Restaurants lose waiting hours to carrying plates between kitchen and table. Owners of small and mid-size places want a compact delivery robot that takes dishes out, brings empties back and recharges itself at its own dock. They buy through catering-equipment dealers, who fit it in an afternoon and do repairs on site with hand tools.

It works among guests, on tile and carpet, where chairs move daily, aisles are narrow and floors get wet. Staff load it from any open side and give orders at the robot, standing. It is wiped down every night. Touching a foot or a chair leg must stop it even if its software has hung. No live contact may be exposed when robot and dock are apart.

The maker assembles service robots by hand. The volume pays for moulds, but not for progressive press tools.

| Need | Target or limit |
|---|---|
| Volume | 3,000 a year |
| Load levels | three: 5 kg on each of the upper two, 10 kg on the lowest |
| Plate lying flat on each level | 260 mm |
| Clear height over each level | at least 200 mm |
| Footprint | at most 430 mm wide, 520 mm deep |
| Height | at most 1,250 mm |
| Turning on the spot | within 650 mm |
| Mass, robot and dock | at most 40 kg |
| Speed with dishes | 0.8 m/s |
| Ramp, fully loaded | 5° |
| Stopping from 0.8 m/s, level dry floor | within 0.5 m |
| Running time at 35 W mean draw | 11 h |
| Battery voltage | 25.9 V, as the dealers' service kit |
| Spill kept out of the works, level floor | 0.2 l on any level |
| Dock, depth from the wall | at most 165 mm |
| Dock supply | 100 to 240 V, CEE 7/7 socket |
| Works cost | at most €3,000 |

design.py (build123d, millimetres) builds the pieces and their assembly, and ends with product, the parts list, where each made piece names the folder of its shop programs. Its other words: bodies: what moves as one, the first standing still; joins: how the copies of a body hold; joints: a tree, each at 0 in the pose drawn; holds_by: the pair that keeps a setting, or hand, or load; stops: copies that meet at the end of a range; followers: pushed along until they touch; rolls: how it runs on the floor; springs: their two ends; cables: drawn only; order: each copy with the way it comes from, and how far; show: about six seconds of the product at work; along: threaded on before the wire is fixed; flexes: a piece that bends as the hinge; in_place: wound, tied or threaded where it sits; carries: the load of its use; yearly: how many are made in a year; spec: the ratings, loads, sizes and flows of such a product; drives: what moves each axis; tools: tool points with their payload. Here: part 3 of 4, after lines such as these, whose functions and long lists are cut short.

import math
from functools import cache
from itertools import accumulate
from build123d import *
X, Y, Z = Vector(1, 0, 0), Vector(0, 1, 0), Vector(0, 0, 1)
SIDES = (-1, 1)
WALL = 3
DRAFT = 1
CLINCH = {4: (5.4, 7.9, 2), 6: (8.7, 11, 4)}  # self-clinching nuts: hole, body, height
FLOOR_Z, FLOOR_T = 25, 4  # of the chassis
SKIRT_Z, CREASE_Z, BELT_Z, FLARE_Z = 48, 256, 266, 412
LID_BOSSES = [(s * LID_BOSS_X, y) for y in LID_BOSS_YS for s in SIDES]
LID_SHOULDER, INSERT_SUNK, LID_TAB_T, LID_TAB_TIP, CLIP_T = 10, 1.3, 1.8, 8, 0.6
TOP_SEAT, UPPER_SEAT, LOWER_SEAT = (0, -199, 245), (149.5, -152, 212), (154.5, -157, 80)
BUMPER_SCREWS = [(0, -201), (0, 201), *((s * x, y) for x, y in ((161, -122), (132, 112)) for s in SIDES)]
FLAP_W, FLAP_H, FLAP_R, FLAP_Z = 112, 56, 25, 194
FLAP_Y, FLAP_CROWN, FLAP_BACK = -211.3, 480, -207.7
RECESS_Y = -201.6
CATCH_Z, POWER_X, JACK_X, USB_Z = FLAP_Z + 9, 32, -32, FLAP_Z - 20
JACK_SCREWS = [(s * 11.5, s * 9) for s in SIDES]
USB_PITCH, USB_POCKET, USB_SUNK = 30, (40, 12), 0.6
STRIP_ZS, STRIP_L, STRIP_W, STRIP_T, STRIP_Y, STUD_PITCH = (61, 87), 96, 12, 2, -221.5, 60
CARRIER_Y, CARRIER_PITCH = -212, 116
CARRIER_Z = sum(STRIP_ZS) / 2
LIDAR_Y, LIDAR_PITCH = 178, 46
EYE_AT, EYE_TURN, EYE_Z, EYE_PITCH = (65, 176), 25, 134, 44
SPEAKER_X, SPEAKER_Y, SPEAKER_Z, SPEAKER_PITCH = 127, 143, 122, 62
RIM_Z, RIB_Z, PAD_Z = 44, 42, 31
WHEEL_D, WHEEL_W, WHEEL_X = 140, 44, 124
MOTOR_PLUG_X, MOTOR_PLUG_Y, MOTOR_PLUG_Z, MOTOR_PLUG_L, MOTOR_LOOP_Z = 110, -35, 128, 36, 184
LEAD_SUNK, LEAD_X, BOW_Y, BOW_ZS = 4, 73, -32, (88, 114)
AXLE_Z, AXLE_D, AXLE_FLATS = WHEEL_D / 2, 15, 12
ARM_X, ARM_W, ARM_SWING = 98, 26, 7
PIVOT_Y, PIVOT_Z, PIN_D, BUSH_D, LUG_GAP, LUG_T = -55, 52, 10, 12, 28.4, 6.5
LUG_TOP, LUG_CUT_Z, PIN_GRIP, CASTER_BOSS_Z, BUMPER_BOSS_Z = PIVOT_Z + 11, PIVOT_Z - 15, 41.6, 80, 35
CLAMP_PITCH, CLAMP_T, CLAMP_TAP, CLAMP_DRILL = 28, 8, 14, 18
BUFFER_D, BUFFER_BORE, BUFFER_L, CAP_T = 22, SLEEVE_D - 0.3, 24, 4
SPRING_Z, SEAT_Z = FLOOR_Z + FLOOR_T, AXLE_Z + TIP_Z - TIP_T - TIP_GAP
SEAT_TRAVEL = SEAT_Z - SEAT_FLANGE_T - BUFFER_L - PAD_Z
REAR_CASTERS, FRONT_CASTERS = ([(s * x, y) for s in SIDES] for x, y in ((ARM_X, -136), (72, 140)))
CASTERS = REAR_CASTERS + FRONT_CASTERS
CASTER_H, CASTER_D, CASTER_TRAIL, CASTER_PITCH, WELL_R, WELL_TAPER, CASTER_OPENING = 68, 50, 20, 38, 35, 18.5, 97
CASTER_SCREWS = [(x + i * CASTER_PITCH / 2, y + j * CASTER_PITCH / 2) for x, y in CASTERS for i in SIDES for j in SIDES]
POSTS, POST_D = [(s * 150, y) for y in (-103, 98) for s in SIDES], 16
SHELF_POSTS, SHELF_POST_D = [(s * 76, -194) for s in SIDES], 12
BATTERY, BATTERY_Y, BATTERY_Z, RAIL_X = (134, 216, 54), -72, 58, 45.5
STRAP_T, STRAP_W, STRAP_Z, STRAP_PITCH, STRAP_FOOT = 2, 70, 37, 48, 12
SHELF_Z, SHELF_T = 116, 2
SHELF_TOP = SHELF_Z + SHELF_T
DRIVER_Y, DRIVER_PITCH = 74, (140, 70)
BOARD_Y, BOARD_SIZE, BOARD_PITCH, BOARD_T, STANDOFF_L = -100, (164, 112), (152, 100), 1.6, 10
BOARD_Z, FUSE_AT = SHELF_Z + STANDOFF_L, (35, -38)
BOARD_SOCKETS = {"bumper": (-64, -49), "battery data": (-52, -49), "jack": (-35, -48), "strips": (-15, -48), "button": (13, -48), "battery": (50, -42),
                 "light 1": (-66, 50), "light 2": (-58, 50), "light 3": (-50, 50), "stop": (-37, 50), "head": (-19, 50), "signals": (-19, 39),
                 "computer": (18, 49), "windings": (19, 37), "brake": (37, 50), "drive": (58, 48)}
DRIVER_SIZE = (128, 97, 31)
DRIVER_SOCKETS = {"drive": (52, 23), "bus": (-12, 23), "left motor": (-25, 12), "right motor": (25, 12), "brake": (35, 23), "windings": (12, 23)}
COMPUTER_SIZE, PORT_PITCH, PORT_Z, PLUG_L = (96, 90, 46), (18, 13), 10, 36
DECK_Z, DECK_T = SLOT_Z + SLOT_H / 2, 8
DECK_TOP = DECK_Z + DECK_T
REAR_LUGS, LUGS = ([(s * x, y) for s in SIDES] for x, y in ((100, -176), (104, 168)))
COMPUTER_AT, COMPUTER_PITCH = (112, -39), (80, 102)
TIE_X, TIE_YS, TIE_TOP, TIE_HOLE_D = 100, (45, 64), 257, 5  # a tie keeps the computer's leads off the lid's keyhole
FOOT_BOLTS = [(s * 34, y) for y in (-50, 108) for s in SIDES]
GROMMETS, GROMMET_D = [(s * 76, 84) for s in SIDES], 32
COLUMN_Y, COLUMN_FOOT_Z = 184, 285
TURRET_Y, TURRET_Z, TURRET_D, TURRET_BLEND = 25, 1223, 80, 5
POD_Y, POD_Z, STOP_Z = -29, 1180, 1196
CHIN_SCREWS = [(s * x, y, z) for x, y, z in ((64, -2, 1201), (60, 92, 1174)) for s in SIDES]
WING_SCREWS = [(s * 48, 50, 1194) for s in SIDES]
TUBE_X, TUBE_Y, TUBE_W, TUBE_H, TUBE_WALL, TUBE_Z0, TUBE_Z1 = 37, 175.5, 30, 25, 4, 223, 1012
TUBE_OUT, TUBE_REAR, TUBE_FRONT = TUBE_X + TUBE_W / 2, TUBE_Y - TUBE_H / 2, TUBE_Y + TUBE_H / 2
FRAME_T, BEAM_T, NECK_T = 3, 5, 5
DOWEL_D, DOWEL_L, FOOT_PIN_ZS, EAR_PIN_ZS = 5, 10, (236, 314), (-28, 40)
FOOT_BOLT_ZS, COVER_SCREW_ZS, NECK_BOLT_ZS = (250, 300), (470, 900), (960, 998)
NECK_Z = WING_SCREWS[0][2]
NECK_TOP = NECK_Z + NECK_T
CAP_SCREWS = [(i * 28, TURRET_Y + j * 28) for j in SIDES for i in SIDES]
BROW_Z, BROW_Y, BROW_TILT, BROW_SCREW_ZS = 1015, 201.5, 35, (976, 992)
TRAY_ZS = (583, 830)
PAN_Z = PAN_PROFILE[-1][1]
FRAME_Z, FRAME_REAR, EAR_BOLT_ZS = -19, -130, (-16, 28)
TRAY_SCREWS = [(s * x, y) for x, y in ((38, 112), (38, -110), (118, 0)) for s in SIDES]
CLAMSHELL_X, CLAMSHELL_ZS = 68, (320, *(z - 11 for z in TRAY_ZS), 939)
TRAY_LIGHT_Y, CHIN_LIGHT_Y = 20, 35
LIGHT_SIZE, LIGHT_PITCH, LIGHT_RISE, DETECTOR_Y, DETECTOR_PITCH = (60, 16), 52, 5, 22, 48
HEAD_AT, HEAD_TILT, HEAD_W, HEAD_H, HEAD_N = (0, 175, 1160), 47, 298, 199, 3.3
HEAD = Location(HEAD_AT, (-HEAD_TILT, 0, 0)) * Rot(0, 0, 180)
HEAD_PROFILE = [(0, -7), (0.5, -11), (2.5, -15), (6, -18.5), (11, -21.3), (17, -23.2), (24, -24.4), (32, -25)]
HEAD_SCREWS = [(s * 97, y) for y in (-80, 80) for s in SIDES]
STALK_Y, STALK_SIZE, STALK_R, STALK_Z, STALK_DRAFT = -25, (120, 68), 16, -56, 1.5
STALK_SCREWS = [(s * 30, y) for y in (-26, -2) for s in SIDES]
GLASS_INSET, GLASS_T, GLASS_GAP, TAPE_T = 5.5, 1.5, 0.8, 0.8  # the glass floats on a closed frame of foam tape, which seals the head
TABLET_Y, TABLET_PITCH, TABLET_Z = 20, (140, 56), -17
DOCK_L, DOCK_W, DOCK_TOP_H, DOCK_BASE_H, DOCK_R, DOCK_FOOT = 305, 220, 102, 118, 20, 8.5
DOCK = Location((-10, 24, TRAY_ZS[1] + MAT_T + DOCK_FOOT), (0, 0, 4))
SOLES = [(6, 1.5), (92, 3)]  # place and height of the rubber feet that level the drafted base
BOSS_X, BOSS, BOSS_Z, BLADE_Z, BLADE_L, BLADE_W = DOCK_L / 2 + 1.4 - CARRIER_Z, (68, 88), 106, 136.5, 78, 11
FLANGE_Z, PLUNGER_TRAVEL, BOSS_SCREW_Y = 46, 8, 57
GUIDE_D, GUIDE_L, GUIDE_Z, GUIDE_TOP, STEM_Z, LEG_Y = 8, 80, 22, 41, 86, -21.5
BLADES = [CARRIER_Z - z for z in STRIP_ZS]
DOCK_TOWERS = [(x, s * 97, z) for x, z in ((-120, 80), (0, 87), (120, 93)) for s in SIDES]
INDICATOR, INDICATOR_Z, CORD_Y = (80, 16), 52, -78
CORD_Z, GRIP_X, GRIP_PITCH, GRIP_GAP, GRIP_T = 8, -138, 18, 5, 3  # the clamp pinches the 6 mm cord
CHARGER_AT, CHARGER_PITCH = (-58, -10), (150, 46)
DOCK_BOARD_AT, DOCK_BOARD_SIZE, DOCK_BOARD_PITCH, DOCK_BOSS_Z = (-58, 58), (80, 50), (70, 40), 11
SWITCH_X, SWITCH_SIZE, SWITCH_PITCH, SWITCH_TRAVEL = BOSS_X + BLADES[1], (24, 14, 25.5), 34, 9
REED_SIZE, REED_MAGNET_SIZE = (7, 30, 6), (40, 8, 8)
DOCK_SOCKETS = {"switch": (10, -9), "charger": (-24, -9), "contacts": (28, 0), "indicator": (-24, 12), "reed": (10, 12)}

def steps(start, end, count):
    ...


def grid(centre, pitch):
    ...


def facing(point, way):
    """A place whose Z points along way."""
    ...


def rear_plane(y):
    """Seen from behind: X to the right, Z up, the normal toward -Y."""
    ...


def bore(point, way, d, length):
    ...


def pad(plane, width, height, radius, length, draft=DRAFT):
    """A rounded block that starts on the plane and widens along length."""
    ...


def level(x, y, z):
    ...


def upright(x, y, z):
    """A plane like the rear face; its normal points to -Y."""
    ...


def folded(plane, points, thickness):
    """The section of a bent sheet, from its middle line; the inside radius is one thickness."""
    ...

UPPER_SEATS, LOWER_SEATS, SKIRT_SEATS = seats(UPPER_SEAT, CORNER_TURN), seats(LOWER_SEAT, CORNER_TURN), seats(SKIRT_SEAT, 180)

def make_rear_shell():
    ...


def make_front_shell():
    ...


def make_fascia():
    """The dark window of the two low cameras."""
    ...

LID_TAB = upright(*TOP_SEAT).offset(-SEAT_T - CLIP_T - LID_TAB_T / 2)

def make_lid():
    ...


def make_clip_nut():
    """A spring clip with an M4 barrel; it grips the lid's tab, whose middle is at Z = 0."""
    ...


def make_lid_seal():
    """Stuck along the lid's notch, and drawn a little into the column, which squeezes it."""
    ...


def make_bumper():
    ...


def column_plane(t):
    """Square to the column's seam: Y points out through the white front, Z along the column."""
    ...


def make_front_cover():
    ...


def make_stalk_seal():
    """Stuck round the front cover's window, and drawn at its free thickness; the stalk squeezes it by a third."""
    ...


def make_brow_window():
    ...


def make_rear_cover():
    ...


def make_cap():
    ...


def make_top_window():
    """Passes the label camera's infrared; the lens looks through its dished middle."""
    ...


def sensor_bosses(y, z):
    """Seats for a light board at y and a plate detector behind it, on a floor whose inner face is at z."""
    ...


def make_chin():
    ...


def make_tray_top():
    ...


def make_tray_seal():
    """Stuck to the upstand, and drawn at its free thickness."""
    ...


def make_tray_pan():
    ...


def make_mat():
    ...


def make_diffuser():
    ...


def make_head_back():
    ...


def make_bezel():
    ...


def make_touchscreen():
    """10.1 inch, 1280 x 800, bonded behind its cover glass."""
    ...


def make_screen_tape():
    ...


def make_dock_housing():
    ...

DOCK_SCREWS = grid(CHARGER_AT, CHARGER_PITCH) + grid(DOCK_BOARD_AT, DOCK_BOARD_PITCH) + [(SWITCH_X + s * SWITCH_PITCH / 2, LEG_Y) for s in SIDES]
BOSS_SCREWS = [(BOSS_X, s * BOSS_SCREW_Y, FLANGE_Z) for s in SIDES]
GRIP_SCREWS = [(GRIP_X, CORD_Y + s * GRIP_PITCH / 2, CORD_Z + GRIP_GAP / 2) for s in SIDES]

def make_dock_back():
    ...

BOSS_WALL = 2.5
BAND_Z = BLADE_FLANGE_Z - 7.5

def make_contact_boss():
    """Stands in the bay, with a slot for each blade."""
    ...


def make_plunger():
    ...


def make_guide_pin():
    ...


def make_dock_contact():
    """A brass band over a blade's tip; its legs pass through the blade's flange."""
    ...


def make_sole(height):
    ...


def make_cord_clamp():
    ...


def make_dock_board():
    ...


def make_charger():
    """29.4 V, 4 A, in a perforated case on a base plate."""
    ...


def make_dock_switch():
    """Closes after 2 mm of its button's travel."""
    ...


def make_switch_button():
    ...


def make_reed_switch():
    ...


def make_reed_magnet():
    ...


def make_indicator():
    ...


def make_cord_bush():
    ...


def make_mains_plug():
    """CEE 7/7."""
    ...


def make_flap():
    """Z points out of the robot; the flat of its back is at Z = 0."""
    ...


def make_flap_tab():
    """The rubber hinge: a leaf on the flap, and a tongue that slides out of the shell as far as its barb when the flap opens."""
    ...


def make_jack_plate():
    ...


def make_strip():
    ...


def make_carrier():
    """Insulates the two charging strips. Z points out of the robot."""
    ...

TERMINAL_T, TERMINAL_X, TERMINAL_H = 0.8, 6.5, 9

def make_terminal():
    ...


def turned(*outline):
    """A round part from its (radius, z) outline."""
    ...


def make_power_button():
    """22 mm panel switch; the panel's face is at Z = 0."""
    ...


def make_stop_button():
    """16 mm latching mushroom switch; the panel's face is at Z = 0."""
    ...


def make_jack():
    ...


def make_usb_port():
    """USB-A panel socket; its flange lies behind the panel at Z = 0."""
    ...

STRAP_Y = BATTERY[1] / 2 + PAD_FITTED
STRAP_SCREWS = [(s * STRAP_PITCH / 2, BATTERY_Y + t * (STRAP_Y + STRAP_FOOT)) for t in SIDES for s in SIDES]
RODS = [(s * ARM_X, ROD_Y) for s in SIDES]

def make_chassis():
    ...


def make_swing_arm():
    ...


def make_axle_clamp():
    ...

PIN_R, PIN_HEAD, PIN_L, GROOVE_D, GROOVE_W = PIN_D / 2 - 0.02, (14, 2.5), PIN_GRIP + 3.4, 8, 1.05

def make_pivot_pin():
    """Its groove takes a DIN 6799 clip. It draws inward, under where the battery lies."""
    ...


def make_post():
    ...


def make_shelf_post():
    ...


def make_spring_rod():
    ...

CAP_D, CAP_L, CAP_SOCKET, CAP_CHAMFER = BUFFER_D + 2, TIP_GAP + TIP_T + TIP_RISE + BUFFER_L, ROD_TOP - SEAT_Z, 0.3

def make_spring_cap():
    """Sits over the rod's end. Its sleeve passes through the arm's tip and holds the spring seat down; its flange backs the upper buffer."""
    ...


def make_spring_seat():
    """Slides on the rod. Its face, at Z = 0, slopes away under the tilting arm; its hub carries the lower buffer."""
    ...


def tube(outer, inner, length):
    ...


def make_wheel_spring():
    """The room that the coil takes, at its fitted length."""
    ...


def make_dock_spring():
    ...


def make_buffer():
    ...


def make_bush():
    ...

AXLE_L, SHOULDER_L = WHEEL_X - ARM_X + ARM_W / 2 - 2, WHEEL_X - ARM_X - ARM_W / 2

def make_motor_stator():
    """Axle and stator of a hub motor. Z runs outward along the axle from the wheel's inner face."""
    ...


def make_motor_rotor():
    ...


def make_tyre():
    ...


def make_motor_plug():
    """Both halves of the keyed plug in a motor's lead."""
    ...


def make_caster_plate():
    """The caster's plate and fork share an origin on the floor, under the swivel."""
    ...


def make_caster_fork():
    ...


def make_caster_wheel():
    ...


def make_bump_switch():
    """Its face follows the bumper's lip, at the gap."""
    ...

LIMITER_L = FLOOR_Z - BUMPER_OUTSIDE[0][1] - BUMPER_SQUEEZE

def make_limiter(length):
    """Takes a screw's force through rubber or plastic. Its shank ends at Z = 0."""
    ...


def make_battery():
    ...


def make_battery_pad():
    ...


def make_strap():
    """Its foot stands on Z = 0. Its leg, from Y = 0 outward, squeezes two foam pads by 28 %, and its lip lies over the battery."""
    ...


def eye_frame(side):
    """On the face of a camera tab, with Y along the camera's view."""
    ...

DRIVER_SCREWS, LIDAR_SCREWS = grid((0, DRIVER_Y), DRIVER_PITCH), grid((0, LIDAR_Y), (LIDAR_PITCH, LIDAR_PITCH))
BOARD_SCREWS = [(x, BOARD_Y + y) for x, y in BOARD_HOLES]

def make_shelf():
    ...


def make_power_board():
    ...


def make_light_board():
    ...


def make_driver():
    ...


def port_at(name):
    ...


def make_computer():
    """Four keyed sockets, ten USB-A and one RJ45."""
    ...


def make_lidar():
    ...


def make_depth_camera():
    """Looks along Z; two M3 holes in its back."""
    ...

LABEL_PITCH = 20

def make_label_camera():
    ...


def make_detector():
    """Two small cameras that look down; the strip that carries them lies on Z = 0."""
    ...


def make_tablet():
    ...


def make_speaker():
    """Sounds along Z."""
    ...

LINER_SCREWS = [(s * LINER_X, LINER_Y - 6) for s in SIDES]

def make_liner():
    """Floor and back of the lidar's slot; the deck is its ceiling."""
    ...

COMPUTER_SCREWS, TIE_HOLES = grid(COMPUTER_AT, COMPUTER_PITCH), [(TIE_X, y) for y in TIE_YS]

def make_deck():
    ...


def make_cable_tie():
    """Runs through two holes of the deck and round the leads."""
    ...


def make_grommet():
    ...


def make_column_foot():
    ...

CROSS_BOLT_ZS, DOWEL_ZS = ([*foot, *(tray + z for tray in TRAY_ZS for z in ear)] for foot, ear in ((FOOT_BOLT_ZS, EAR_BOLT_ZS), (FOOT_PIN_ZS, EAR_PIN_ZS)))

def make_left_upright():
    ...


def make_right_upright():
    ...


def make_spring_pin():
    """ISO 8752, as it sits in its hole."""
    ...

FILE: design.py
CROSS_YS, CROSS_W = sorted({y for x, y in TRAY_SCREWS if abs(x) < TUBE_OUT}), 30


def make_tray_beam():
    """Drawn flat: X runs forward along the tray, Y up from its floor."""
    ear, low, high = TUBE_REAR - 3.5, EAR_PIN_ZS[0] - 8, EAR_PIN_ZS[1] + 8
    with BuildPart() as beam:
        with BuildSketch() as side:
            Polygon((FRAME_REAR, FRAME_Z), (ear, FRAME_Z), (ear, low), (TUBE_FRONT, low), (TUBE_FRONT, high), (ear, high), (ear, -WALL), (FRAME_REAR, -WALL), align=None)
            fillet(side.vertices(), 2)
            with Locations([(TUBE_Y, z) for z in EAR_BOLT_ZS]):
                Circle(3.3, mode=Mode.SUBTRACT)
            with Locations([(TUBE_Y, z) for z in EAR_PIN_ZS]):
                Circle(DOWEL_D / 2, mode=Mode.SUBTRACT)
            with Locations([(y, FRAME_Z) for y in CROSS_YS]):
                Rectangle(CROSS_W + 0.2, 2 * FRAME_T, mode=Mode.SUBTRACT)
        extrude(amount=BEAM_T)
    return beam.part


def make_cross_beam():
    with BuildPart() as beam:
        with BuildSketch():
            RectangleRounded(2 * (TUBE_OUT + BEAM_T), CROSS_W, 1)
            with GridLocations(2 * abs(TRAY_SCREWS[0][0]), 0, 2, 1):
                Circle(2, mode=Mode.SUBTRACT)
        extrude(amount=FRAME_T)
    return beam.part


NECK_TIP = CAP_SCREWS[0][1] - 7
NECK_HOLES = [(CAP_SCREWS, 4), ([(s * LABEL_PITCH / 2, TURRET_Y) for s in SIDES], 3.4)]


def make_neck():
    """Rises from the uprights, carries the head on its slope, and ends level under the cap, forked round the stop button."""
    y, z, half = TUBE_REAR - NECK_T / 2, NECK_TOP - NECK_T / 2, TUBE_OUT + 3
    seat, slope = (HEAD * Pos(0, 0, STALK_Z - NECK_T / 2)).position, math.tan(math.radians(HEAD_TILT))
    wing_y = WING_SCREWS[1][1]
    with BuildPart() as neck:
        line = [(y, NECK_BOLT_ZS[0] - 12), (y, seat.Z - (y - seat.Y) * slope), (seat.Y - (z - seat.Z) / slope, z), (NECK_TIP, z)]
        extrude(folded(Plane.YZ, line, NECK_T), amount=half, both=True)
        for s in SIDES:
            with BuildSketch(rear_plane(TUBE_REAR + 1)):
                Polygon((s * 48, 920), (s * 48, 1020), (s * 38, 1065), (s * 38, 1220), (s * 60, 1220), (s * 60, 920), align=None)
            extrude(amount=TUBE_REAR + 1 - wing_y - 6, dir=-Y, mode=Mode.SUBTRACT)
            with BuildSketch(Plane.XY.offset(NECK_TOP)):
                Polygon((s * 60, wing_y - 7), (s * 42, wing_y - 7), (s * 34, wing_y - 15), (s * 34, NECK_TIP), (s * 60, NECK_TIP), align=None)
            extrude(amount=NECK_T, dir=-Z, mode=Mode.SUBTRACT)
        add(pad(level(0, NECK_TIP, NECK_TOP), 30, 30, 5, -NECK_T, 0), mode=Mode.SUBTRACT)
        holes = [bore((x, TUBE_REAR, z), -Y, 5, NECK_T) for x, z in NECK_BOLTS] + [bore((0, TUBE_REAR, z), -Y, 3, NECK_T) for z in BROW_SCREW_ZS]
        holes += [HEAD * bore((x, y, STALK_Z), -Z, 4.5, NECK_T) for x, y in STALK_SCREWS] + [bore(p, Z, 3, NECK_T) for p in WING_SCREWS]
        holes += [bore((x, y, NECK_Z), Z, d, NECK_T) for places, d in NECK_HOLES for x, y in places]
        add(holes + [HEAD * pad(level(0, -14, STALK_Z), 32, 22, 6, -NECK_T, 0)], mode=Mode.SUBTRACT)
    return neck.part


BROW_KNEE = (TUBE_REAR + 1, 1013)
BROW = Location((0, *BROW_KNEE), (-90 - BROW_TILT, 0, 0)) * Pos(0, -21, 1)


def make_brow_bracket():
    """Holds the upper depth camera, looking ahead and down."""
    end = (BROW * Pos(0, -8, -1)).position
    with BuildPart() as bracket:
        extrude(folded(Plane.YZ, [(BROW_KNEE[0], BROW_SCREW_ZS[0] - 8), BROW_KNEE, (end.Y, end.Z)], 2), amount=10, both=True)
        add(BROW * pad(Plane.XY, EYE_PITCH + 12, 16, 2, -2, 0))
        add([BROW * bore((s * EYE_PITCH / 2, 0, 0), -Z, 3.4, 2) for s in SIDES] + [bore((0, TUBE_REAR, z), Y, 3.4, 2) for z in BROW_SCREW_ZS], mode=Mode.SUBTRACT)
    return bracket.part


# ---- Standard parts

def screw(head, d, length, tip, recess):
    with BuildPart() as part:
        add(turned((0, -length), (d / 2 - tip[0], -length), (d / 2, tip[1] - length), (d / 2, 0), *head, (0, head[-1][1])))
        with BuildSketch(Plane.XY.offset(head[-1][1])):
            if recess:
                RegularPolygon(recess / 2, 6, major_radius=False)
            else:
                Rectangle(0.9 * d, 0.2 * d)
                Rectangle(0.2 * d, 0.9 * d)
        extrude(amount=-0.55 * head[-1][1], mode=Mode.SUBTRACT)
    return part.part


@cache
def make_cap_screw(d, length):
    r = {5: 4.25, 6: 5}[d]
    return screw([(r, 0), (r, 0.9 * d), (r - 0.1 * d, d)], d, length, (0.6, 0.6), d - 1)


@cache
def make_button_screw(d, length):
    r = {4: 3.8, 5: 4.75, 6: 5.25}[d]
    return screw([(r, 0), (r, 0.08 * d), (0.8 * r, 0.33 * d), (0.45 * r, 0.55 * d)], d, length, (0.6, 0.6), d - 2)


def make_shoulder_screw():
    """ISO 7379; its shoulder ends at Z = 0."""
    with BuildPart() as part:
        add(screw([(5, 0), (5, 4), (4.5, 4.5)], 6, LID_SHOULDER, (0.01, 0.01), 3).moved(Pos(0, 0, LID_SHOULDER)))
        add(turned((0, 0), (2.5, 0), (2.5, -9), (2, -9.5), (0, -9.5)))
    return part.part


@cache
def make_pan_screw(d, length):
    r, h = {3: (2.8, 2.4), 4: (4, 3.1)}[d]
    return screw([(r, 0), (r, 0.45 * h), (0.6 * r, h)], d, length, (0.12 * d, 0.12 * d), 0)


@cache
def make_tapping_screw(d, length):
    return screw([(0.95 * d, 0), (0.95 * d, 0.48 * d), (0.62 * d, 0.83 * d)], d, length, (0.4 * d, 0.8 * d), 0)


@cache
def make_nut(d, flats, height):
    with BuildPart() as nut:
        with BuildSketch():
            RegularPolygon(flats / 2, 6, major_radius=False)
            Circle(d / 2, mode=Mode.SUBTRACT)
        extrude(amount=height)
    return nut.part


@cache
def make_clinch_nut(d):
    shank, body, height = CLINCH[d]
    return turned((d / 2, -0.9), (shank / 2, -0.9), (shank / 2, 0), (body / 2, 0), (body / 2, height), (d / 2, height))


def make_clip():
    with BuildPart() as clip:
        add(tube(16, GROOVE_D, 1))
        with BuildSketch():
            Polygon((0, -3.5), (9, -3.8), (9, 3.8), (0, 3.5), align=None)
        extrude(amount=1, mode=Mode.SUBTRACT)
    return clip.part


# ---- Places

LEVELS = [(TRAY_LIGHT_Y, z + PAN_Z + WALL) for z in TRAY_ZS] + [(CHIN_LIGHT_Y, POD_Z + WALL)]
EYES = [eye_frame(s) * facing((0, 0, EYE_Z), Y) * Rot(0, 0, 180) for s in SIDES] + [BROW]
FLAP_PLACE = upright(0, FLAP_BACK, FLAP_Z).location
PLUG_AT, PLUG_WAY = Vector(-470, 114, 18), Vector(0.8, -0.6, 0)
STUDS = [(s * STUD_PITCH / 2, z) for z in STRIP_ZS for s in SIDES]
TERMINALS = [facing((s * STUD_PITCH / 2, STRIP_Y + 4.9, z), Y) * Rot(0, 0, 90 + 90 * s) for s, z in zip(SIDES, STRIP_ZS)]

STRAPS = [Location((0, BATTERY_Y + s * STRAP_Y, STRAP_Z), (0, 0, 90 - 90 * s)) for s in (1, -1)]
PADS = [upright(s * 18, y, BATTERY_Z + BATTERY[2] / 2).location for y in (BATTERY_Y + STRAP_Y, BATTERY_Y - BATTERY[1] / 2) for s in SIDES]
CROSS_BOLTS, DOWELS = ([(s, z, FRAME_T if z < FLARE_Z else BEAM_T) for s in SIDES for z in zs] for zs in (CROSS_BOLT_ZS, DOWEL_ZS))
NECK_BOLTS = [(s * TUBE_X, z) for z in NECK_BOLT_ZS for s in SIDES]
SHELL_SEATS = [upright(*TOP_SEAT), *UPPER_SEATS, *LOWER_SEATS, *SKIRT_SEATS]
LOW_SOLES, HIGH_SOLES = ([DOCK * facing((DOCK_L / 2 - z * math.tan(math.radians(DRAFT)), s * 85, z), -X) * Rot(0, 0, 90) * Rot(0, DRAFT, 0) for s in SIDES] for z, _ in SOLES)

if __name__ == "__main__":
    swing_arm, bush, axle_clamp, pivot_pin, clip = make_swing_arm(), make_bush(), make_axle_clamp(), make_pivot_pin(), make_clip()
    stator, rotor, tyre = make_motor_stator(), make_motor_rotor(), make_tyre()
    spring_rod, buffer, wheel_spring, spring_cap, post = make_spring_rod(), make_buffer(), make_wheel_spring(), make_spring_cap(), make_post()
    spring_seat, motor_plug = make_spring_seat(), make_motor_plug()
    caster_plate, caster_fork, caster_wheel = make_caster_plate(), make_caster_fork(), make_caster_wheel()
    battery_pad, depth_camera, speaker, grommet, strip = make_battery_pad(), make_depth_camera(), make_speaker(), make_grommet(), make_strip()
    spring_pin, tray_beam, cross_beam, strap, shelf_post = make_spring_pin(), make_tray_beam(), make_cross_beam(), make_strap(), make_shelf_post()
    tray_top, tray_pan, tray_seal, mat = make_tray_top(), make_tray_pan(), make_tray_seal(), make_mat()
    light_board, diffuser, detector = make_light_board(), make_diffuser(), make_detector()
    plunger, guide_pin, dock_contact, dock_spring = make_plunger(), make_guide_pin(), make_dock_contact(), make_dock_spring()
    low_sole, high_sole = (make_sole(height) for _, height in SOLES)
    limiter, lug_limiter, terminal, shoulder_screw = make_limiter(LIMITER_L), make_limiter(WALL), make_terminal(), make_shoulder_screw()
    standoff, insert, stud = tube(4.2, 3, STANDOFF_L), tube(6, 5, -8), turned((0, 0), (1.5, 0), (1.5, 11.6), (1.15, 12), (0, 12))
    strip_nut = make_nut(3, 5.5, 2.4)
    hubs = [facing((s * WHEEL_X, 0, AXLE_Z), s * X) for s in SIDES]
    clamp_z = AXLE_Z - AXLE_FLATS / 2 - CLAMP_T
    m5, m6, m4 = make_button_screw(5, 12), make_button_screw(6, 16), make_pan_screw(4, 8)
    m3_short, m3_long = make_pan_screw(3, 6), make_pan_screw(3, 8)
    tiny, small, shell_screw, long_screw = make_tapping_screw(2.2, 6.5), make_tapping_screw(2.9, 9.5), make_tapping_screw(3.5, 13), make_tapping_screw(3.5, 16)

    assembly = Compound(children=[
        make_chassis(),  # Chassis-1
        make_bump_switch(),  # Bump switch-1
        *[Pos(s * ARM_X, 0, AXLE_Z) * swing_arm for s in SIDES],  # Swing arm
        *[facing((s * ARM_X + t * ARM_W / 2, PIVOT_Y, PIVOT_Z), -t * X) * bush for s in SIDES for t in SIDES],  # Bush
        *[hub * stator for hub in hubs],  # Motor stator
        *[hub * rotor for hub in hubs],  # Motor rotor
        *[hub * tyre for hub in hubs],  # Tyre
        *[Pos(s * ARM_X, 0, clamp_z) * axle_clamp for s in SIDES],  # Axle clamp
        *[facing((s * ARM_X, t * CLAMP_PITCH / 2, clamp_z), -Z) * make_cap_screw(5, 20) for s in SIDES for t in SIDES],  # Axle screw
        *[facing((s * (ARM_X - PIN_GRIP / 2), PIVOT_Y, PIVOT_Z), s * X) * pivot_pin for s in SIDES],  # Pivot pin
        *[facing((s * (ARM_X + PIN_GRIP / 2), PIVOT_Y, PIVOT_Z), s * X) * Rot(0, 0, -90 * s) * clip for s in SIDES],  # Clip
        *[Pos(x, y, PAD_Z) * spring_rod for x, y in RODS],  # Spring rod
        *[facing((x, y, FLOOR_Z), -Z) * m6 for x, y in RODS],  # Rod screw
        *[Pos(x, y, z) * buffer for z in (PAD_Z + SEAT_TRAVEL, SEAT_Z + CAP_L - BUFFER_L) for x, y in RODS],  # Buffer
        *[Pos(x, y, SPRING_Z) * wheel_spring for x, y in RODS],  # Wheel spring
        *[Pos(x, y, SEAT_Z) * spring_seat for x, y in RODS],  # Spring seat
        *[Pos(x, y, SEAT_Z) * spring_cap for x, y in RODS],  # Spring cap
        *[Pos(x, y, SEAT_Z + CAP_L + CAP_T) * make_cap_screw(6, 40) for x, y in RODS],  # Spring screw
        *[Pos(s * MOTOR_PLUG_X, MOTOR_PLUG_Y, MOTOR_PLUG_Z) * motor_plug for s in SIDES],  # Motor plug
        *[Pos(x, y) * caster_plate for x, y in CASTERS],  # Caster plate
        *[Pos(x, y) * caster_fork for x, y in CASTERS],  # Caster fork
        *[facing((x, y - CASTER_TRAIL, CASTER_D / 2), X) * caster_wheel for x, y in CASTERS],  # Caster wheel
        *[facing((x, y, CASTER_H - 2.5), -Z) * m5 for x, y in CASTER_SCREWS],  # Caster screw
        *[place * battery_pad for place in PADS],  # Battery pad
        Pos(0, BATTERY_Y, BATTERY_Z) * make_battery(),  # Battery-1
        *[place * strap for place in STRAPS],  # Battery strap
        *[Pos(x, y, STRAP_Z + STRAP_T) * m5 for x, y in STRAP_SCREWS],  # Strap screw
        *[Pos(x, y, PAD_Z) * shelf_post for x, y in SHELF_POSTS],  # Shelf post
        make_shelf(),  # Shelf-1
        *[facing((x, y, z), way) * make_button_screw(6, 12) for z, way in ((FLOOR_Z, -Z), (SHELF_TOP, Z)) for x, y in SHELF_POSTS],  # Shelf post screw
        *[Pos(x, y, SHELF_TOP) * m5 for x, y in FRONT_CASTERS],  # Shelf screw
        *[Pos(x, y, SHELF_Z) * standoff for x, y in BOARD_SCREWS],  # Standoff
        Pos(0, BOARD_Y, BOARD_Z) * make_power_board(),  # Power board-1
        *[Pos(x, y, BOARD_Z + BOARD_T) * m3_short for x, y in BOARD_SCREWS],  # Board screw
        *[facing((x, y, SHELF_Z), -Z) * make_clinch_nut(4) for x, y in DRIVER_SCREWS],  # Driver nut
        Pos(0, DRIVER_Y, SHELF_TOP) * make_driver(),  # Motor driver-1
        *[Pos(x, y, SHELF_TOP + 2) * m4 for x, y in DRIVER_SCREWS],  # Driver screw
        Pos(0, LIDAR_Y, SHELF_TOP) * make_lidar(),  # Lidar-1
        *[facing((x, y, SHELF_Z), -Z) * m3_long for x, y in LIDAR_SCREWS],  # Lidar screw
        *[eye * depth_camera for eye in EYES],  # Depth camera
        *[eye * facing((s * EYE_PITCH / 2, 0, -2), -Z) * m3_short for eye in EYES for s in SIDES],  # Camera screw
        *[Pos(x, y, PAD_Z) * post for x, y in POSTS],  # Post
        *[facing((x, y, FLOOR_Z), -Z) * m6 for x, y in POSTS],  # Post screw
        *[Pos(x, y, DECK_TOP) * make_button_screw(6, 20) for x, y in POSTS],  # Deck screw
        Pos(0, 0, DECK_Z) * make_deck(),  # Deck-1
        *[facing((x, y, DECK_Z), -Z) * make_clinch_nut(6) for x, y in FOOT_BOLTS],  # Clinch nut
        *[Pos(x, y, DECK_Z) * grommet for x, y in GROMMETS],  # Grommet
        make_liner(),  # Slot liner-1
        *[Pos(x, y, DECK_TOP) * make_tapping_screw(3.5, 19) for x, y in LINER_SCREWS],  # Liner screw
        Pos(*COMPUTER_AT, DECK_TOP) * make_computer(),  # Computer-1
        *[Pos(x, y, DECK_TOP + 2) * make_pan_screw(4, 10) for x, y in COMPUTER_SCREWS],  # Computer screw
        Pos(TIE_X, sum(TIE_YS) / 2, DECK_Z) * make_cable_tie(),  # Cable tie-1
        make_column_foot(),  # Column foot-1
        *[Pos(x, y, DECK_TOP + FRAME_T) * m6 for x, y in FOOT_BOLTS],  # Foot screw
        Pos(-TUBE_X, TUBE_Y, TUBE_Z0) * make_left_upright(),  # Left upright-1
        Pos(TUBE_X, TUBE_Y, TUBE_Z0) * make_right_upright(),  # Right upright-1
        *[facing((x, 0, z), X) * tray_beam for z in TRAY_ZS for x in (-TUBE_OUT - BEAM_T, TUBE_OUT)],  # Tray beam
        *[Pos(0, y, z + FRAME_Z) * cross_beam for z in TRAY_ZS for y in CROSS_YS],  # Cross beam
        *[facing((s * (TUBE_OUT + t), TUBE_Y, z), -s * X) * spring_pin for s, z, t in DOWELS],  # Spring pin
        *[facing((s * (TUBE_OUT + t), TUBE_Y, z), s * X) * m6 for s, z, t in CROSS_BOLTS],  # Column bolt
        *[facing((s * (TUBE_OUT - TUBE_WALL), TUBE_Y, z), -s * X) * make_clinch_nut(6) for s, z, t in CROSS_BOLTS],  # Column nut
        make_neck(),  # Neck-1
        *[facing((x, TUBE_REAR + TUBE_WALL, z), Y) * make_button_screw(5, 10) for x, z in NECK_BOLTS],  # Neck bolt
        make_brow_bracket(),  # Camera bracket-1
        *[facing((0, TUBE_REAR + 2, z), Y) * m3_short for z in BROW_SCREW_ZS],  # Bracket screw
        Pos(0, TURRET_Y, NECK_TOP) * make_label_camera(),  # Label camera-1
        *[facing((s * LABEL_PITCH / 2, TURRET_Y, NECK_Z), -Z) * make_pan_screw(3, 10) for s in SIDES],  # Label camera screw
        make_rear_shell(),  # Rear shell-1
        make_front_shell(),  # Front shell-1
        *[Pos(x, y, DECK_TOP) * lug_limiter for x, y in LUGS],  # Lug limiter
        *[Pos(x, y, DECK_TOP + WALL + 1) * make_pan_screw(4, 12) for x, y in LUGS],  # Lug screw
        *[seat.location * make_button_screw(4, 12) for seat in SHELL_SEATS],  # Shell screw
        make_fascia(),  # Fascia-1
        *[facing((s * SPEAKER_X, SPEAKER_Y, SPEAKER_Z), Y) * speaker for s in SIDES],  # Speaker
        *[facing((s * SPEAKER_X, SPEAKER_Y - 2, SPEAKER_Z + t * SPEAKER_PITCH / 2), -Y) * shell_screw for s in SIDES for t in SIDES],  # Speaker screw
        upright(0, CARRIER_Y, CARRIER_Z).location * make_carrier(),  # Strip carrier-1
        upright(0, CARRIER_Y, CARRIER_Z).location * make_reed_magnet(),  # Reed magnet-1
        *[facing((s * CARRIER_PITCH / 2, CARRIER_Y + 2.5, CARRIER_Z), Y) * small for s in SIDES],  # Carrier screw
        *[upright(0, STRIP_Y, z).location * strip for z in STRIP_ZS],  # Charging strip
        *[facing((x, STRIP_Y - STRIP_T, z), Y) * stud for x, z in STUDS],  # Stud
        *[facing((x, STRIP_Y + 2.5, z), Y) * strip_nut for x, z in STUDS],  # Stud nut
        *[place * terminal for place in TERMINALS],  # Terminal
        *[place * Pos(0, 0, TERMINAL_T) * strip_nut for place in TERMINALS],  # Terminal nut
        upright(JACK_X, RECESS_Y, FLAP_Z).location * make_jack_plate(),  # Jack plate-1
        *[upright(JACK_X + x, RECESS_Y - 1.5, FLAP_Z + z).location * tiny for x, z in JACK_SCREWS],  # Jack plate screw
        upright(JACK_X, RECESS_Y - 1.5, FLAP_Z).location * make_jack(),  # Charging jack-1
        facing((JACK_X, RECESS_Y, FLAP_Z), Y) * make_nut(8, 13, 4),  # Jack nut-1
        upright(POWER_X, RECESS_Y, FLAP_Z).location * make_power_button(),  # Power button-1
        facing((POWER_X, RECESS_Y + WALL, FLAP_Z), Y) * make_nut(22, 25, 3),  # Power button nut-1
        upright(0, RECESS_Y + WALL, USB_Z).location * make_usb_port(),  # USB socket-1
        *[upright(s * USB_PITCH / 2, RECESS_Y + USB_SUNK, USB_Z).location * m3_long for s in SIDES],  # USB screw
        upright(0, RECESS_Y, CATCH_Z).location * make_tapping_screw(5.5, 13),  # Catch screw-1
        FLAP_PLACE * make_flap(),  # Flap-1
        FLAP_PLACE * make_flap_tab(),  # Flap tab-1
        FLAP_PLACE * Pos(0, CATCH_Z - FLAP_Z, -1.5) * tube(13, 6, 3),  # Magnet-1
        make_lid(),  # Lid-1
        *[facing((x, y, DECK_TOP + INSERT_SUNK), -Z) * insert for x, y in LID_BOSSES],  # Insert
        *[facing((x, y, DECK_TOP + INSERT_SUNK), -Z) * shoulder_screw for x, y in LID_BOSSES],  # Lid screw
        LID_TAB.location * make_clip_nut(),  # Clip nut-1
        make_lid_seal(),  # Lid seal-1
        make_bumper(),  # Bumper-1
        *[facing((x, y, FLOOR_Z), -Z) * limiter for x, y in BUMPER_SCREWS],  # Limiter
        *[facing((x, y, FLOOR_Z - LIMITER_L - 1), -Z) * make_pan_screw(4, 12) for x, y in BUMPER_SCREWS],  # Bumper screw
        make_front_cover(),  # Front cover-1
        make_stalk_seal(),  # Stalk seal-1
        facing((0, BROW_Y - 2.5, BROW_Z), Y) * make_brow_window(),  # Camera window-1
        *[upright(s * TUBE_X, TUBE_REAR, z).location * make_tapping_screw(4.2, 38) for z in COVER_SCREW_ZS for s in SIDES],  # Front cover screw
        make_rear_cover(),  # Rear cover-1
        *[upright(s * CLAMSHELL_X, COLUMN_Y - 2.5, z).location * shell_screw for z in CLAMSHELL_ZS for s in SIDES],  # Rear cover screw
        *[Pos(0, 0, z) * tray_top for z in TRAY_ZS],  # Tray top
        *[Pos(0, 0, z) * tray_seal for z in TRAY_ZS],  # Tray seal
        *[Pos(0, 0, z) * tray_pan for z in TRAY_ZS],  # Tray pan
        *[Pos(0, 0, z) * mat for z in TRAY_ZS],  # Mat
        *[facing((x, y, z + FRAME_Z - WALL), -Z) * long_screw for z in TRAY_ZS for x, y in TRAY_SCREWS if abs(x) < TUBE_OUT],  # Tray frame screw
        *[facing((x, y, z + FRAME_Z + FRAME_T - WALL), -Z) * shell_screw for z in TRAY_ZS for x, y in TRAY_SCREWS if abs(x) > TUBE_OUT],  # Tray side screw
        *[Pos(0, y, z) * diffuser for y, z in LEVELS],  # Diffuser
        *[facing((0, y, z + LIGHT_RISE + BOARD_T), -Z) * light_board for y, z in LEVELS],  # Light board
        *[Pos(0, y - DETECTOR_Y, z + LIGHT_RISE) * detector for y, z in LEVELS],  # Plate detector
        *[Pos(x, y, z + BOARD_T) * tiny for place in LEVELS for x, y, z in sensor_bosses(*place)],  # Sensor screw
        make_cap(),  # Cap-1
        *[facing((x, y, NECK_Z), -Z) * long_screw for x, y in CAP_SCREWS],  # Cap screw
        Pos(0, TURRET_Y, TURRET_Z - 2) * make_top_window(),  # Top window-1
        make_chin(),  # Chin-1
        *[facing((x, y, z - 2.5), -Z) * shell_screw for x, y, z in CHIN_SCREWS],  # Chin screw
        *[facing((x, y, z - 2.5), -Z) * m3_long for x, y, z in WING_SCREWS],  # Wing screw
        upright(0, POD_Y, STOP_Z).location * make_stop_button(),  # Stop button-1
        facing((0, POD_Y + WALL + 0.4, STOP_Z), Y) * make_nut(16, 19, 4),  # Stop button nut-1
        HEAD * make_head_back(),  # Head back-1
        *[HEAD * facing((x, y, STALK_Z - NECK_T), -Z) * make_tapping_screw(4.2, 16) for x, y in STALK_SCREWS],  # Stalk screw
        HEAD * Pos(0, TABLET_Y, TABLET_Z) * make_tablet(),  # Tablet board-1
        *[HEAD * Pos(x, y, TABLET_Z + BOARD_T) * tiny for x, y in grid((0, TABLET_Y), TABLET_PITCH)],  # Tablet screw
        HEAD * make_bezel(),  # Bezel-1
        HEAD * Pos(0, 0, -GLASS_T - TAPE_T) * make_screen_tape(),  # Screen tape-1
        HEAD * make_touchscreen(),  # Touchscreen-1
        *[HEAD * facing((x, y, HEAD_PROFILE[0][1] - 7), -Z) * small for x, y in HEAD_SCREWS],  # Head screw
        DOCK * make_dock_housing(),  # Dock housing-1
        DOCK * make_dock_back(),  # Dock back-1
        *[DOCK * facing((x, y, z - 2.5), -Z) * shell_screw for x, y, z in DOCK_TOWERS],  # Dock screw
        *[place * low_sole for place in LOW_SOLES],  # Rear dock foot
        *[place * high_sole for place in HIGH_SOLES],  # Front dock foot
        DOCK * Pos(BOSS_X, 0) * make_contact_boss(),  # Contact boss-1
        DOCK * Pos(BOSS_X, 0, BOSS_Z - BOSS_WALL) * make_reed_switch(),  # Reed switch-1
        *[DOCK * Pos(x, y, z + WALL) * small for x, y, z in BOSS_SCREWS],  # Boss screw
        *[DOCK * Pos(BOSS_X + x, 0) * plunger for x in BLADES],  # Plunger
        *[DOCK * Pos(BOSS_X + x, 0, GUIDE_Z) * guide_pin for x in BLADES],  # Guide pin
        *[DOCK * Pos(BOSS_X + x, 0) * dock_contact for x in BLADES],  # Dock contact
        *[DOCK * Pos(BOSS_X + x, 0, GUIDE_TOP) * dock_spring for x in BLADES],  # Dock spring
        DOCK * Pos(*CHARGER_AT, DOCK_BOSS_Z) * make_charger(),  # Charger-1
        DOCK * Pos(*DOCK_BOARD_AT, DOCK_BOSS_Z) * make_dock_board(),  # Dock board-1
        DOCK * Pos(SWITCH_X, LEG_Y, DOCK_BOSS_Z) * make_dock_switch(),  # Dock switch-1
        DOCK * Pos(SWITCH_X, LEG_Y, FLANGE_Z) * make_switch_button(),  # Switch button-1
        *[DOCK * Pos(x, y, DOCK_BOSS_Z + BOARD_T) * small for x, y in DOCK_SCREWS],  # Dock unit screw
        DOCK * facing((WALL + 2 - DOCK_L / 2, 0, INDICATOR_Z), -X) * make_indicator(),  # Indicator-1
        DOCK * Pos(WALL / 2 + 0.13 - DOCK_L / 2, CORD_Y, WALL) * make_cord_bush(),  # Cord bush-1
        DOCK * Pos(GRIP_X, CORD_Y, CORD_Z + GRIP_GAP / 2) * make_cord_clamp(),  # Cord clamp-1
        *[DOCK * Pos(x, y, z + GRIP_T) * small for x, y, z in GRIP_SCREWS],  # Cord clamp screw
        facing(PLUG_AT, PLUG_WAY) * make_mains_plug(),  # Mains plug-1
    ])


# ---- Cables

def cable(d, finish, *corners, start="chassis", end="chassis", riding=1):
    """Straight runs between the corners, with bends of 3.5 diameters' radius. riding: how many of its points move with start."""
    points = [Vector(p) for p in corners]
    runs = [b - a for a, b in zip(points, points[1:])]
    needs = [0, *(3.5 * d * math.tan(math.radians(p.get_angle(q) / 2)) for p, q in zip(runs, runs[1:])), 0]
    stations = [(points[0], runs[0])]
    for k, run in enumerate(runs):
        share = min(1, run.length / (needs[k] + needs[k + 1] or 1))
        for along in (needs[k] * share, run.length - needs[k + 1] * share):
            if (points[k] + run.normalized() * along - stations[-1][0]).length > 1:
                stations.append((points[k] + run.normalized() * along, run))
    bodies = [start] * riding + ["chassis"] * (len(stations) - riding - 1) + [end]
    return {"d": d, "finish": finish, "through": [[body, list(p), list(way.normalized())] for body, (p, way) in zip(bodies, stations)]}


def at(place, *point):
    return (place * Pos(*point)).position


def off_board(name, z, rise=7, aside=0):
    """From a socket of the power board straight up to z."""
    x, y = BOARD_SOCKETS[name]
    return [(x + aside, BOARD_Y + y, BOARD_Z + BOARD_T + rise), (x + aside, BOARD_Y + y, z)]


def slack_to_board(name, x, z, back_z, aside=0):
    """A lead of the rear shell runs forward at x and z, and returns at back_z to its socket: the shell can stand 150 off while it is plugged."""
    socket_x, turn_y = BOARD_SOCKETS[name][0] + aside, BOARD_Y + 28
    return [(x, turn_y, z), (socket_x, turn_y, back_z), *off_board(name, back_z, aside=aside)[::-1]]


def off_computer(name, aside=0):
    """Out of a port, straight for the length of a plug and a bend; from the outer ports, on through the tie."""
    mouth = Vector(*COMPUTER_AT, DECK_TOP) + port_at(name) + X * aside
    bend = mouth + Y * (PLUG_L + 9 + max(mouth.X - COMPUTER_AT[0], 0) / 5)
    return [mouth, bend] + [Vector(TIE_X - 12, bend.Y, bend.Z)] * (mouth.X > TIE_X)


def off_driver(name, out, aside=0):
    x, z = DRIVER_SOCKETS[name]
    return [(x + aside, DRIVER_Y - DRIVER_SIZE[1] / 2 - y, SHELF_TOP + z) for y in (0, out)]


def motor_bow(side):
    """From the axle to the motor's plug: a free bow toward the pivot, which takes the arm's swing."""
    corners = [(WHEEL_X - AXLE_L + LEAD_SUNK, 0, AXLE_Z), (LEAD_X, 0, AXLE_Z), (LEAD_X, BOW_Y, BOW_ZS[0]), *((MOTOR_PLUG_X, MOTOR_PLUG_Y, z) for z in (BOW_ZS[1], MOTOR_PLUG_Z))]
    return [(side * x, y, z) for x, y, z in corners]


def motor_loop(side):
    """On from the motor's plug round a slack loop, which lets the plug follow the wheel out of the bay."""
    low = SHELF_TOP + DRIVER_SOCKETS["left motor"][1]
    corners = [*((MOTOR_PLUG_X, MOTOR_PLUG_Y, z) for z in (MOTOR_PLUG_Z + MOTOR_PLUG_L, MOTOR_LOOP_Z)), (LEAD_X, -18, MOTOR_LOOP_Z), (LEAD_X, -18, low)]
    return [(side * x, y, z) for x, y, z in corners]


def through_deck(side, angle, z0, z1):
    x, y = GROMMETS[side > 0]
    return [(x + 9 * math.cos(math.radians(angle)), y + 9 * math.sin(math.radians(angle)), z) for z in (z0, z1)]


def down_from_computer(name, angle, z, aside=0):
    return off_computer(name, aside) + through_deck(1, angle, DECK_TOP + port_at(name).Z, z)


CROSSING_Z, LANE_Y = 261, TUBE_REAR - NECK_T - 2.3


def up_from_board(name, angle, x, y):
    """Through the left grommet and over the column foot, to a lane between the uprights."""
    return off_board(name, 180) + through_deck(-1, angle, 180, CROSSING_Z) + [(x, 110, CROSSING_Z), (x, y, CROSSING_Z)]


def up_from_computer(name, x, y):
    return off_computer(name) + [(66, 78, CROSSING_Z), (x, 110, CROSSING_Z), (x, y, CROSSING_Z)]


def into_tray(x, y, z, end):
    return [(x, y, z - 8), (x, 60, z - 8), end]


def into_head(x):
    return [(x * 2.4, LANE_Y, 1040), at(HEAD, -x, -14, STALK_Z - 16), at(HEAD, -x, -14, STALK_Z + 12), at(HEAD, -x, TABLET_Y - 25, TABLET_Z - 7)]


def under_neck(x):
    return [(x, LANE_Y, 1070), at(HEAD, -x * 1.6, -28, STALK_Z - NECK_T - 3), at(HEAD, -x * 1.6, 92, STALK_Z - NECK_T - 3), (x * 1.6, 54, NECK_Z - 2)]


def along_seam(x):
    return [column_plane(t).from_local_coords((x, -3, 0)) for t in steps(0, 0.8, 8)]


def on_dock(*points):
    return [at(DOCK, *p) for p in points]


def dock_socket(name, z):
    x, y = (a + b for a, b in zip(DOCK_BOARD_AT, DOCK_SOCKETS[name]))
    return (x, y, DOCK_BOSS_Z + BOARD_T + 7), (x, y, z)


BLACK, GREY, RED = "black rubber", "grey plastic", "red plastic"
BATTERY_REAR, BOARD_REAR, XT60 = BATTERY_Y - BATTERY[1] / 2, BOARD_Y - BOARD_SIZE[1] / 2, 7.2
CABLES = [
    *(cable(4, finish, *((BOARD_SOCKETS["battery"][0] + s * XT60 / 2, y, z) for y, z in
                         ((BATTERY_REAR, 92), (BATTERY_REAR - 17, 92), (BATTERY_REAR - 17, BOARD_Z + 6), (BOARD_REAR, BOARD_Z + 6)))) for s, finish in zip(SIDES, (RED, BLACK))),
    cable(2.5, GREY, *((BOARD_SOCKETS["battery data"][0], y, z) for y, z in ((BATTERY_REAR, 92), (BATTERY_REAR - 11, 92), (BATTERY_REAR - 11, 152))), *off_board("battery data", 152)[::-1]),
    *(cable(4, finish, *off_board("drive", 170, 16, s * XT60 / 2), (BOARD_SOCKETS["drive"][0] + s * XT60 / 2, -14, 170), *off_driver("drive", 34, s * XT60 / 2)[::-1])
      for s, finish in zip(SIDES, (BLACK, RED))),
    cable(2.5, RED, *off_board("brake", 162), (DRIVER_SOCKETS["brake"][0], -8, 162), *off_driver("brake", 30)[::-1]),

    cable(5, BLACK, *off_board("windings", 178, 10), (DRIVER_SOCKETS["windings"][0], -16, 178), *off_driver("windings", 41.5)[::-1]),
    *(lead for s, hand in zip(SIDES, ("left", "right")) for lead in (
        cable(5, BLACK, *motor_bow(s), start=f"{hand} arm", riding=4),
        cable(5, BLACK, *motor_loop(s), *off_driver(f"{hand} motor", 43.5)[::-1]))),
    *(cable(2.5, finish, at(place, TERMINAL_X, 0, TERMINAL_H), at(place, TERMINAL_X, 0, 20), (s * 4 - 15, -196, 130), (s * 4 - 15, -196, 155), *slack_to_board("strips", s * 4 - 15, 155, 174, 4 * s))
      for s, place, finish in zip(SIDES, TERMINALS, (BLACK, RED))),
    cable(3.5, BLACK, (JACK_X, RECESS_Y + 11.5, FLAP_Z), *slack_to_board("jack", JACK_X, FLAP_Z, 168)),
    cable(3.5, BLACK, (POWER_X, RECESS_Y + 28, FLAP_Z), *slack_to_board("button", POWER_X, FLAP_Z, 168)),
    cable(2.5, BLACK, (-100, -203.5, RIM_Z - 1), (-100, -203.5, 60), (-96, -180, 135), (-85, -160, 156), *off_board("bumper", 156)[::-1]),
    cable(3.5, GREY, *down_from_computer("service", 0, 192), (100, -130, 192), (60, -130, 186), (60, -90, 186), (0, -90, 186), (0, -150, USB_Z), (0, RECESS_Y + WALL + 24, USB_Z)),
    *(cable(2.5, BLACK, *down_from_computer("speakers", angle, 168, 3 * s), (s * 105, 112, 168), (s * SPEAKER_X, SPEAKER_Y - 13, 168), (s * SPEAKER_X, SPEAKER_Y - 13, SPEAKER_Z + 25))
      for s, angle in zip(SIDES, (310, 335))),
    *(cable(3.5, GREY, *down_from_computer(name, angle, 156), *via, at(eye, 0, 24, 7), at(eye, 0, 9, 7))
      for name, angle, via, eye in zip(("eye 1", "eye 2"), (160, 60), ([(-50, 120, 156)], []), EYES)),
    cable(3.5, GREY, *down_from_computer("lidar", 110, 164), (0, 120, SHELF_TOP + 44), (0, LIDAR_Y - 30, SHELF_TOP + 44)),
    cable(3, GREY, *down_from_computer("driver", 280, 166), (DRIVER_SOCKETS["bus"][0], 30, 166), (DRIVER_SOCKETS["bus"][0], -6, 166), *off_driver("bus", 31.5)[::-1]),
    cable(4, RED, *down_from_computer("power", 200, 186), *off_board("computer", 186, 10)[::-1]),
    cable(4, GREY, *down_from_computer("signals", 240, 192), *off_board("signals", 192)[::-1]),
    cable(3.5, GREY, *off_computer("label"), (78, 96, 244), (78, COLUMN_Y - 3, 244), *along_seam(78), (74, TURRET_Y, NECK_TOP + 3), (40, TURRET_Y, NECK_TOP + 3), (17, TURRET_Y, NECK_TOP + 6)),
    cable(3.5, GREY, *up_from_computer("brow", 0, 172), (0, 172, 1008), at(BROW, 0, 9, 7)),
    cable(4, GREY, *up_from_computer("head", 19.2, LANE_Y), *into_head(8)),
    *(cable(3, GREY, *up_from_computer(name, 5, y), *into_tray(5, y, z, (5, TRAY_LIGHT_Y - DETECTOR_Y + 10, z - 8)), (5, TRAY_LIGHT_Y - DETECTOR_Y, z + PAN_Z + WALL + LIGHT_RISE + BOARD_T))
      for name, y, z in zip(("detector 1", "detector 2"), (168, 178), TRAY_ZS)),
    cable(3, GREY, *up_from_computer("detector 3", 12, LANE_Y), *under_neck(12), (19, 22, NECK_Z - 2), (19, CHIN_LIGHT_Y - DETECTOR_Y, POD_Z + WALL + LIGHT_RISE + BOARD_T + 1.2)),
    cable(4, RED, *up_from_board("head", 0, -19.2, LANE_Y), *into_head(-8)),
    cable(4, RED, *off_board("stop", 180), *through_deck(-1, 144, 180, 240), (-78, COLUMN_Y - 3, 240), *along_seam(-78), (-50, 26, NECK_TOP + 3), (-20, 2.5, NECK_TOP + 3), (-5, 0, NECK_TOP + 2)),
    *(cable(2.5, BLACK, *up_from_board(name, angle, -5, y), *into_tray(-5, y, z, (0, TRAY_LIGHT_Y + 5, z - 13)))
      for name, angle, y, z in zip(("light 1", "light 2"), (72, 288), (168, 178), TRAY_ZS)),
    cable(2.5, BLACK, *up_from_board("light 3", 216, -12, LANE_Y), *under_neck(-12), (0, CHIN_LIGHT_Y + 6, NECK_Z - 2.6)),
    cable(0.5, "orange plastic", at(HEAD, 50, TABLET_Y, TABLET_Z + BOARD_T), at(HEAD, 50, TABLET_Y, -11), at(HEAD, 50, -30, -11), at(HEAD, 50, -30, -6.5)),
    cable(6, BLACK, *on_dock((-90, CHARGER_AT[1] - 30, 24), (-90, CORD_Y, CORD_Z), (-200, CORD_Y, CORD_Z)), (-240, -70, 785), (-262, -54, 630), (-310, -18, 440),
          (-358, 0, 250), (-382, 46, 60), PLUG_AT + PLUG_WAY * 80, PLUG_AT + PLUG_WAY * 55),
    cable(4, RED, *on_dock((dock_socket("charger", 0)[0][0], CHARGER_AT[1] + 30, 40), *dock_socket("charger", 40)[::-1])),
    *(cable(2.5, finish, *on_dock(*dock_socket("contacts", 36), (35, 32, 26), (BOSS_X + x, 24, 22), (BOSS_X + x, 30, 70), (BOSS_X + x, BLADE_L / 2 - 1, BAND_Z)), end=f"plunger {k}")
      for k, x, finish in zip((1, 2), BLADES, (BLACK, RED))),
    *(cable(2.5, RED, *on_dock(*((x + 2 * s, y, z) for x, y, z in ((SWITCH_X - 8, LEG_Y + SWITCH_SIZE[1] / 2, 32), (SWITCH_X - 14, -2, 32), (32, 28, 34), (10, 42, 44 - 2 * s),
                                                              *dock_socket("switch", 44 - 2 * s)[::-1]))))
      for s in SIDES),
    cable(2.5, BLACK, *on_dock(*dock_socket("reed", 40), (BOSS_X, 42, 40), (BOSS_X, 10, 40), (BOSS_X, 10, BOSS_Z - BOSS_WALL - REED_SIZE[2]))),
    cable(2.5, BLACK, *on_dock(*dock_socket("indicator", INDICATOR_Z), (-132, 20, INDICATOR_Z), (WALL + 2 - DOCK_L / 2, 20, INDICATOR_Z))),
]


# ---- The product

def each(name, first, last=None):
    """The copies from first to last, or from 1 to first."""
    return [f"{name}-{k}" for k in (range(first, last + 1) if last else range(1, first + 1))]


def put(copies, way=Z, travel=40, **more):
    return {"put": [copies] if isinstance(copies, str) else copies, "from": list(way), "travel": travel, **more}


def led(copy, *moves):
    return {"put": [copy], "path": [list(move) for move in moves]}


def group(name, *steps):
    return {"group": name, "steps": list(steps)}


def made(name, material, finish, **more):
    return {name: {"folder": name.lower().replace(" ", "_"), "material": material, "finish": finish, **more}}


def unit(name, material, finish, grams, threads=()):
    return {"bought": name, "material": material, "finish": finish, "grams": grams, **({"threads": list(threads)} if threads else {})}


def thread(d, start, end, male=False, pitch=None):
    return {"male": male, "d": d, "pitch": pitch or {3: 0.5, 4: 0.7, 5: 0.8, 6: 1}[d], "from": list(start), "to": list(end)}


def way_of(place, *way):
    return at(place, *way) - place.position


def caster_steps(k):
    return [put([f"Caster plate-{k}", f"Caster fork-{k}", f"Caster wheel-{k}"], -Z, 60), put(each("Caster screw", 4 * k - 3, 4 * k), -Z, 60)]


def sensor_steps(k):
    return [put(f"Diffuser-{k}"), put([f"Light board-{k}", f"Plate detector-{k}"]), put(each("Sensor screw", 4 * k - 3, 4 * k), Z, 15)]


WHITE_ABS, BLACK_ABS, ZINC, POWDER, TINT = "#f0f0ec plastic", "#1c1d1f plastic", "zinc steel", "black paint", "#15171c plastic"
HUB_MOTOR = "hub motor 5.5 inch, 24 V 150 W brushless, 3 N m, with Hall sensors and 4096-count encoder"
CASTER = "swivel plate castor 50 mm, polyurethane, ball race, 40 kg"
DOCK_SWITCH = "door interlock switch, normally open, 30 V 10 A, 9 mm travel, 1 N"
REED = "reed switch, normally open, 30 V 0.1 A, with bar magnet 40 x 8 x 8, closed within 36 mm and open from 45 mm"
SEAL = "self-adhesive sealing strip 3 x 6, closed-cell EPDM foam"
HANDS = list(zip(SIDES, (1, 2), ("left", "right")))
CONTACTS = list(zip((1, 2), BLADES, ("lower dock contact", "dock contacts")))
FACE = way_of(HEAD, 0, 0, 1)

STANDARD = {
    "ISO4762 M5x20": ["Axle screw"], "ISO4762 M6x40": ["Spring screw"], "ISO7380 M5x12": ["Caster screw", "Strap screw", "Shelf screw"],
    "ISO7380 M6x16": ["Rod screw", "Post screw", "Foot screw", "Column bolt"], "ISO7380 M6x20": ["Deck screw"], "ISO7380 M6x12": ["Shelf post screw"],
    "ISO7380 M5x10": ["Neck bolt"], "ISO7045 M4x8": ["Driver screw"], "ISO7045 M4x10": ["Computer screw"], "ISO7045 M4x12": ["Bumper screw", "Lug screw"],
    "ISO7045 M3x6": ["Board screw", "Camera screw", "Bracket screw"], "ISO7045 M3x8": ["Lidar screw", "USB screw", "Wing screw"], "ISO7045 M3x10": ["Label camera screw"],
    "TAPPING 2.2x6.5": ["Jack plate screw", "Sensor screw", "Tablet screw"], "TAPPING 2.9x9.5": ["Carrier screw", "Head screw", "Dock unit screw", "Boss screw", "Cord clamp screw"],
    "TAPPING 3.5x13": ["Speaker screw", "Rear cover screw", "Tray side screw", "Chin screw", "Dock screw"], "TAPPING 3.5x16": ["Tray frame screw", "Cap screw"],
    "TAPPING 3.5x19": ["Liner screw"], "TAPPING 4.2x16": ["Stalk screw"], "TAPPING 4.2x38": ["Front cover screw"], "TAPPING 5.5x13": ["Catch screw"],
    "ISO4032 M3": ["Stud nut", "Terminal nut"], "ISO4035 M8x1": ["Jack nut"], "DIN6799 8": ["Clip"], "ISO2338 8x80": ["Guide pin"],
    "CLINCH M4": ["Driver nut"], "CLINCH M6": ["Clinch nut", "Column nut"], "FOOT 10x1.5": ["Rear dock foot"], "FOOT 10x3": ["Front dock foot"],
    "STANDOFF M3x10": ["Standoff"], "STUD M3x12": ["Stud"], "INSERT M5x8": ["Insert"], "JACK 5.5x2.1": ["Charging jack"],
}

product = {
    "name": "Restaurant delivery robot with charging dock",
    "yearly": 3000,
    "pieces": {
        **made("Chassis", "aluminium A380", "aluminium"),
        **made("Swing arm", "aluminium A356", "aluminium"),
        **made("Axle clamp", "structural steel S355", ZINC),
        **made("Pivot pin", "stainless steel 303", "stainless steel"),
        **made("Spring rod", "free-cutting steel 11SMnPb30", ZINC),
        **made("Post", "free-cutting steel 11SMnPb30", ZINC),
        **made("Shelf post", "free-cutting steel 11SMnPb30", ZINC),
        **made("Spring cap", "aluminium 6061-T6", "aluminium"),
        **made("Spring seat", "acetal (POM)", "white plastic"),
        **made("Wheel spring", "spring steel", "spring steel"),
        **made("Buffer", "rubber NR", BLACK),
        **made("Battery pad", "foam", "black foam"),
        **made("Battery strap", "galvanised steel DX51D", ZINC),
        **made("Shelf", "galvanised steel DX51D", ZINC),
        **made("Power board", "FR4", "green plastic"),
        **made("Deck", "aluminium 5052-H32", POWDER),
        **made("Slot liner", "ABS V0", BLACK_ABS),
        **made("Column foot", "mild steel S235", ZINC),
        **made("Left upright", "aluminium 6063-T6", "aluminium"),
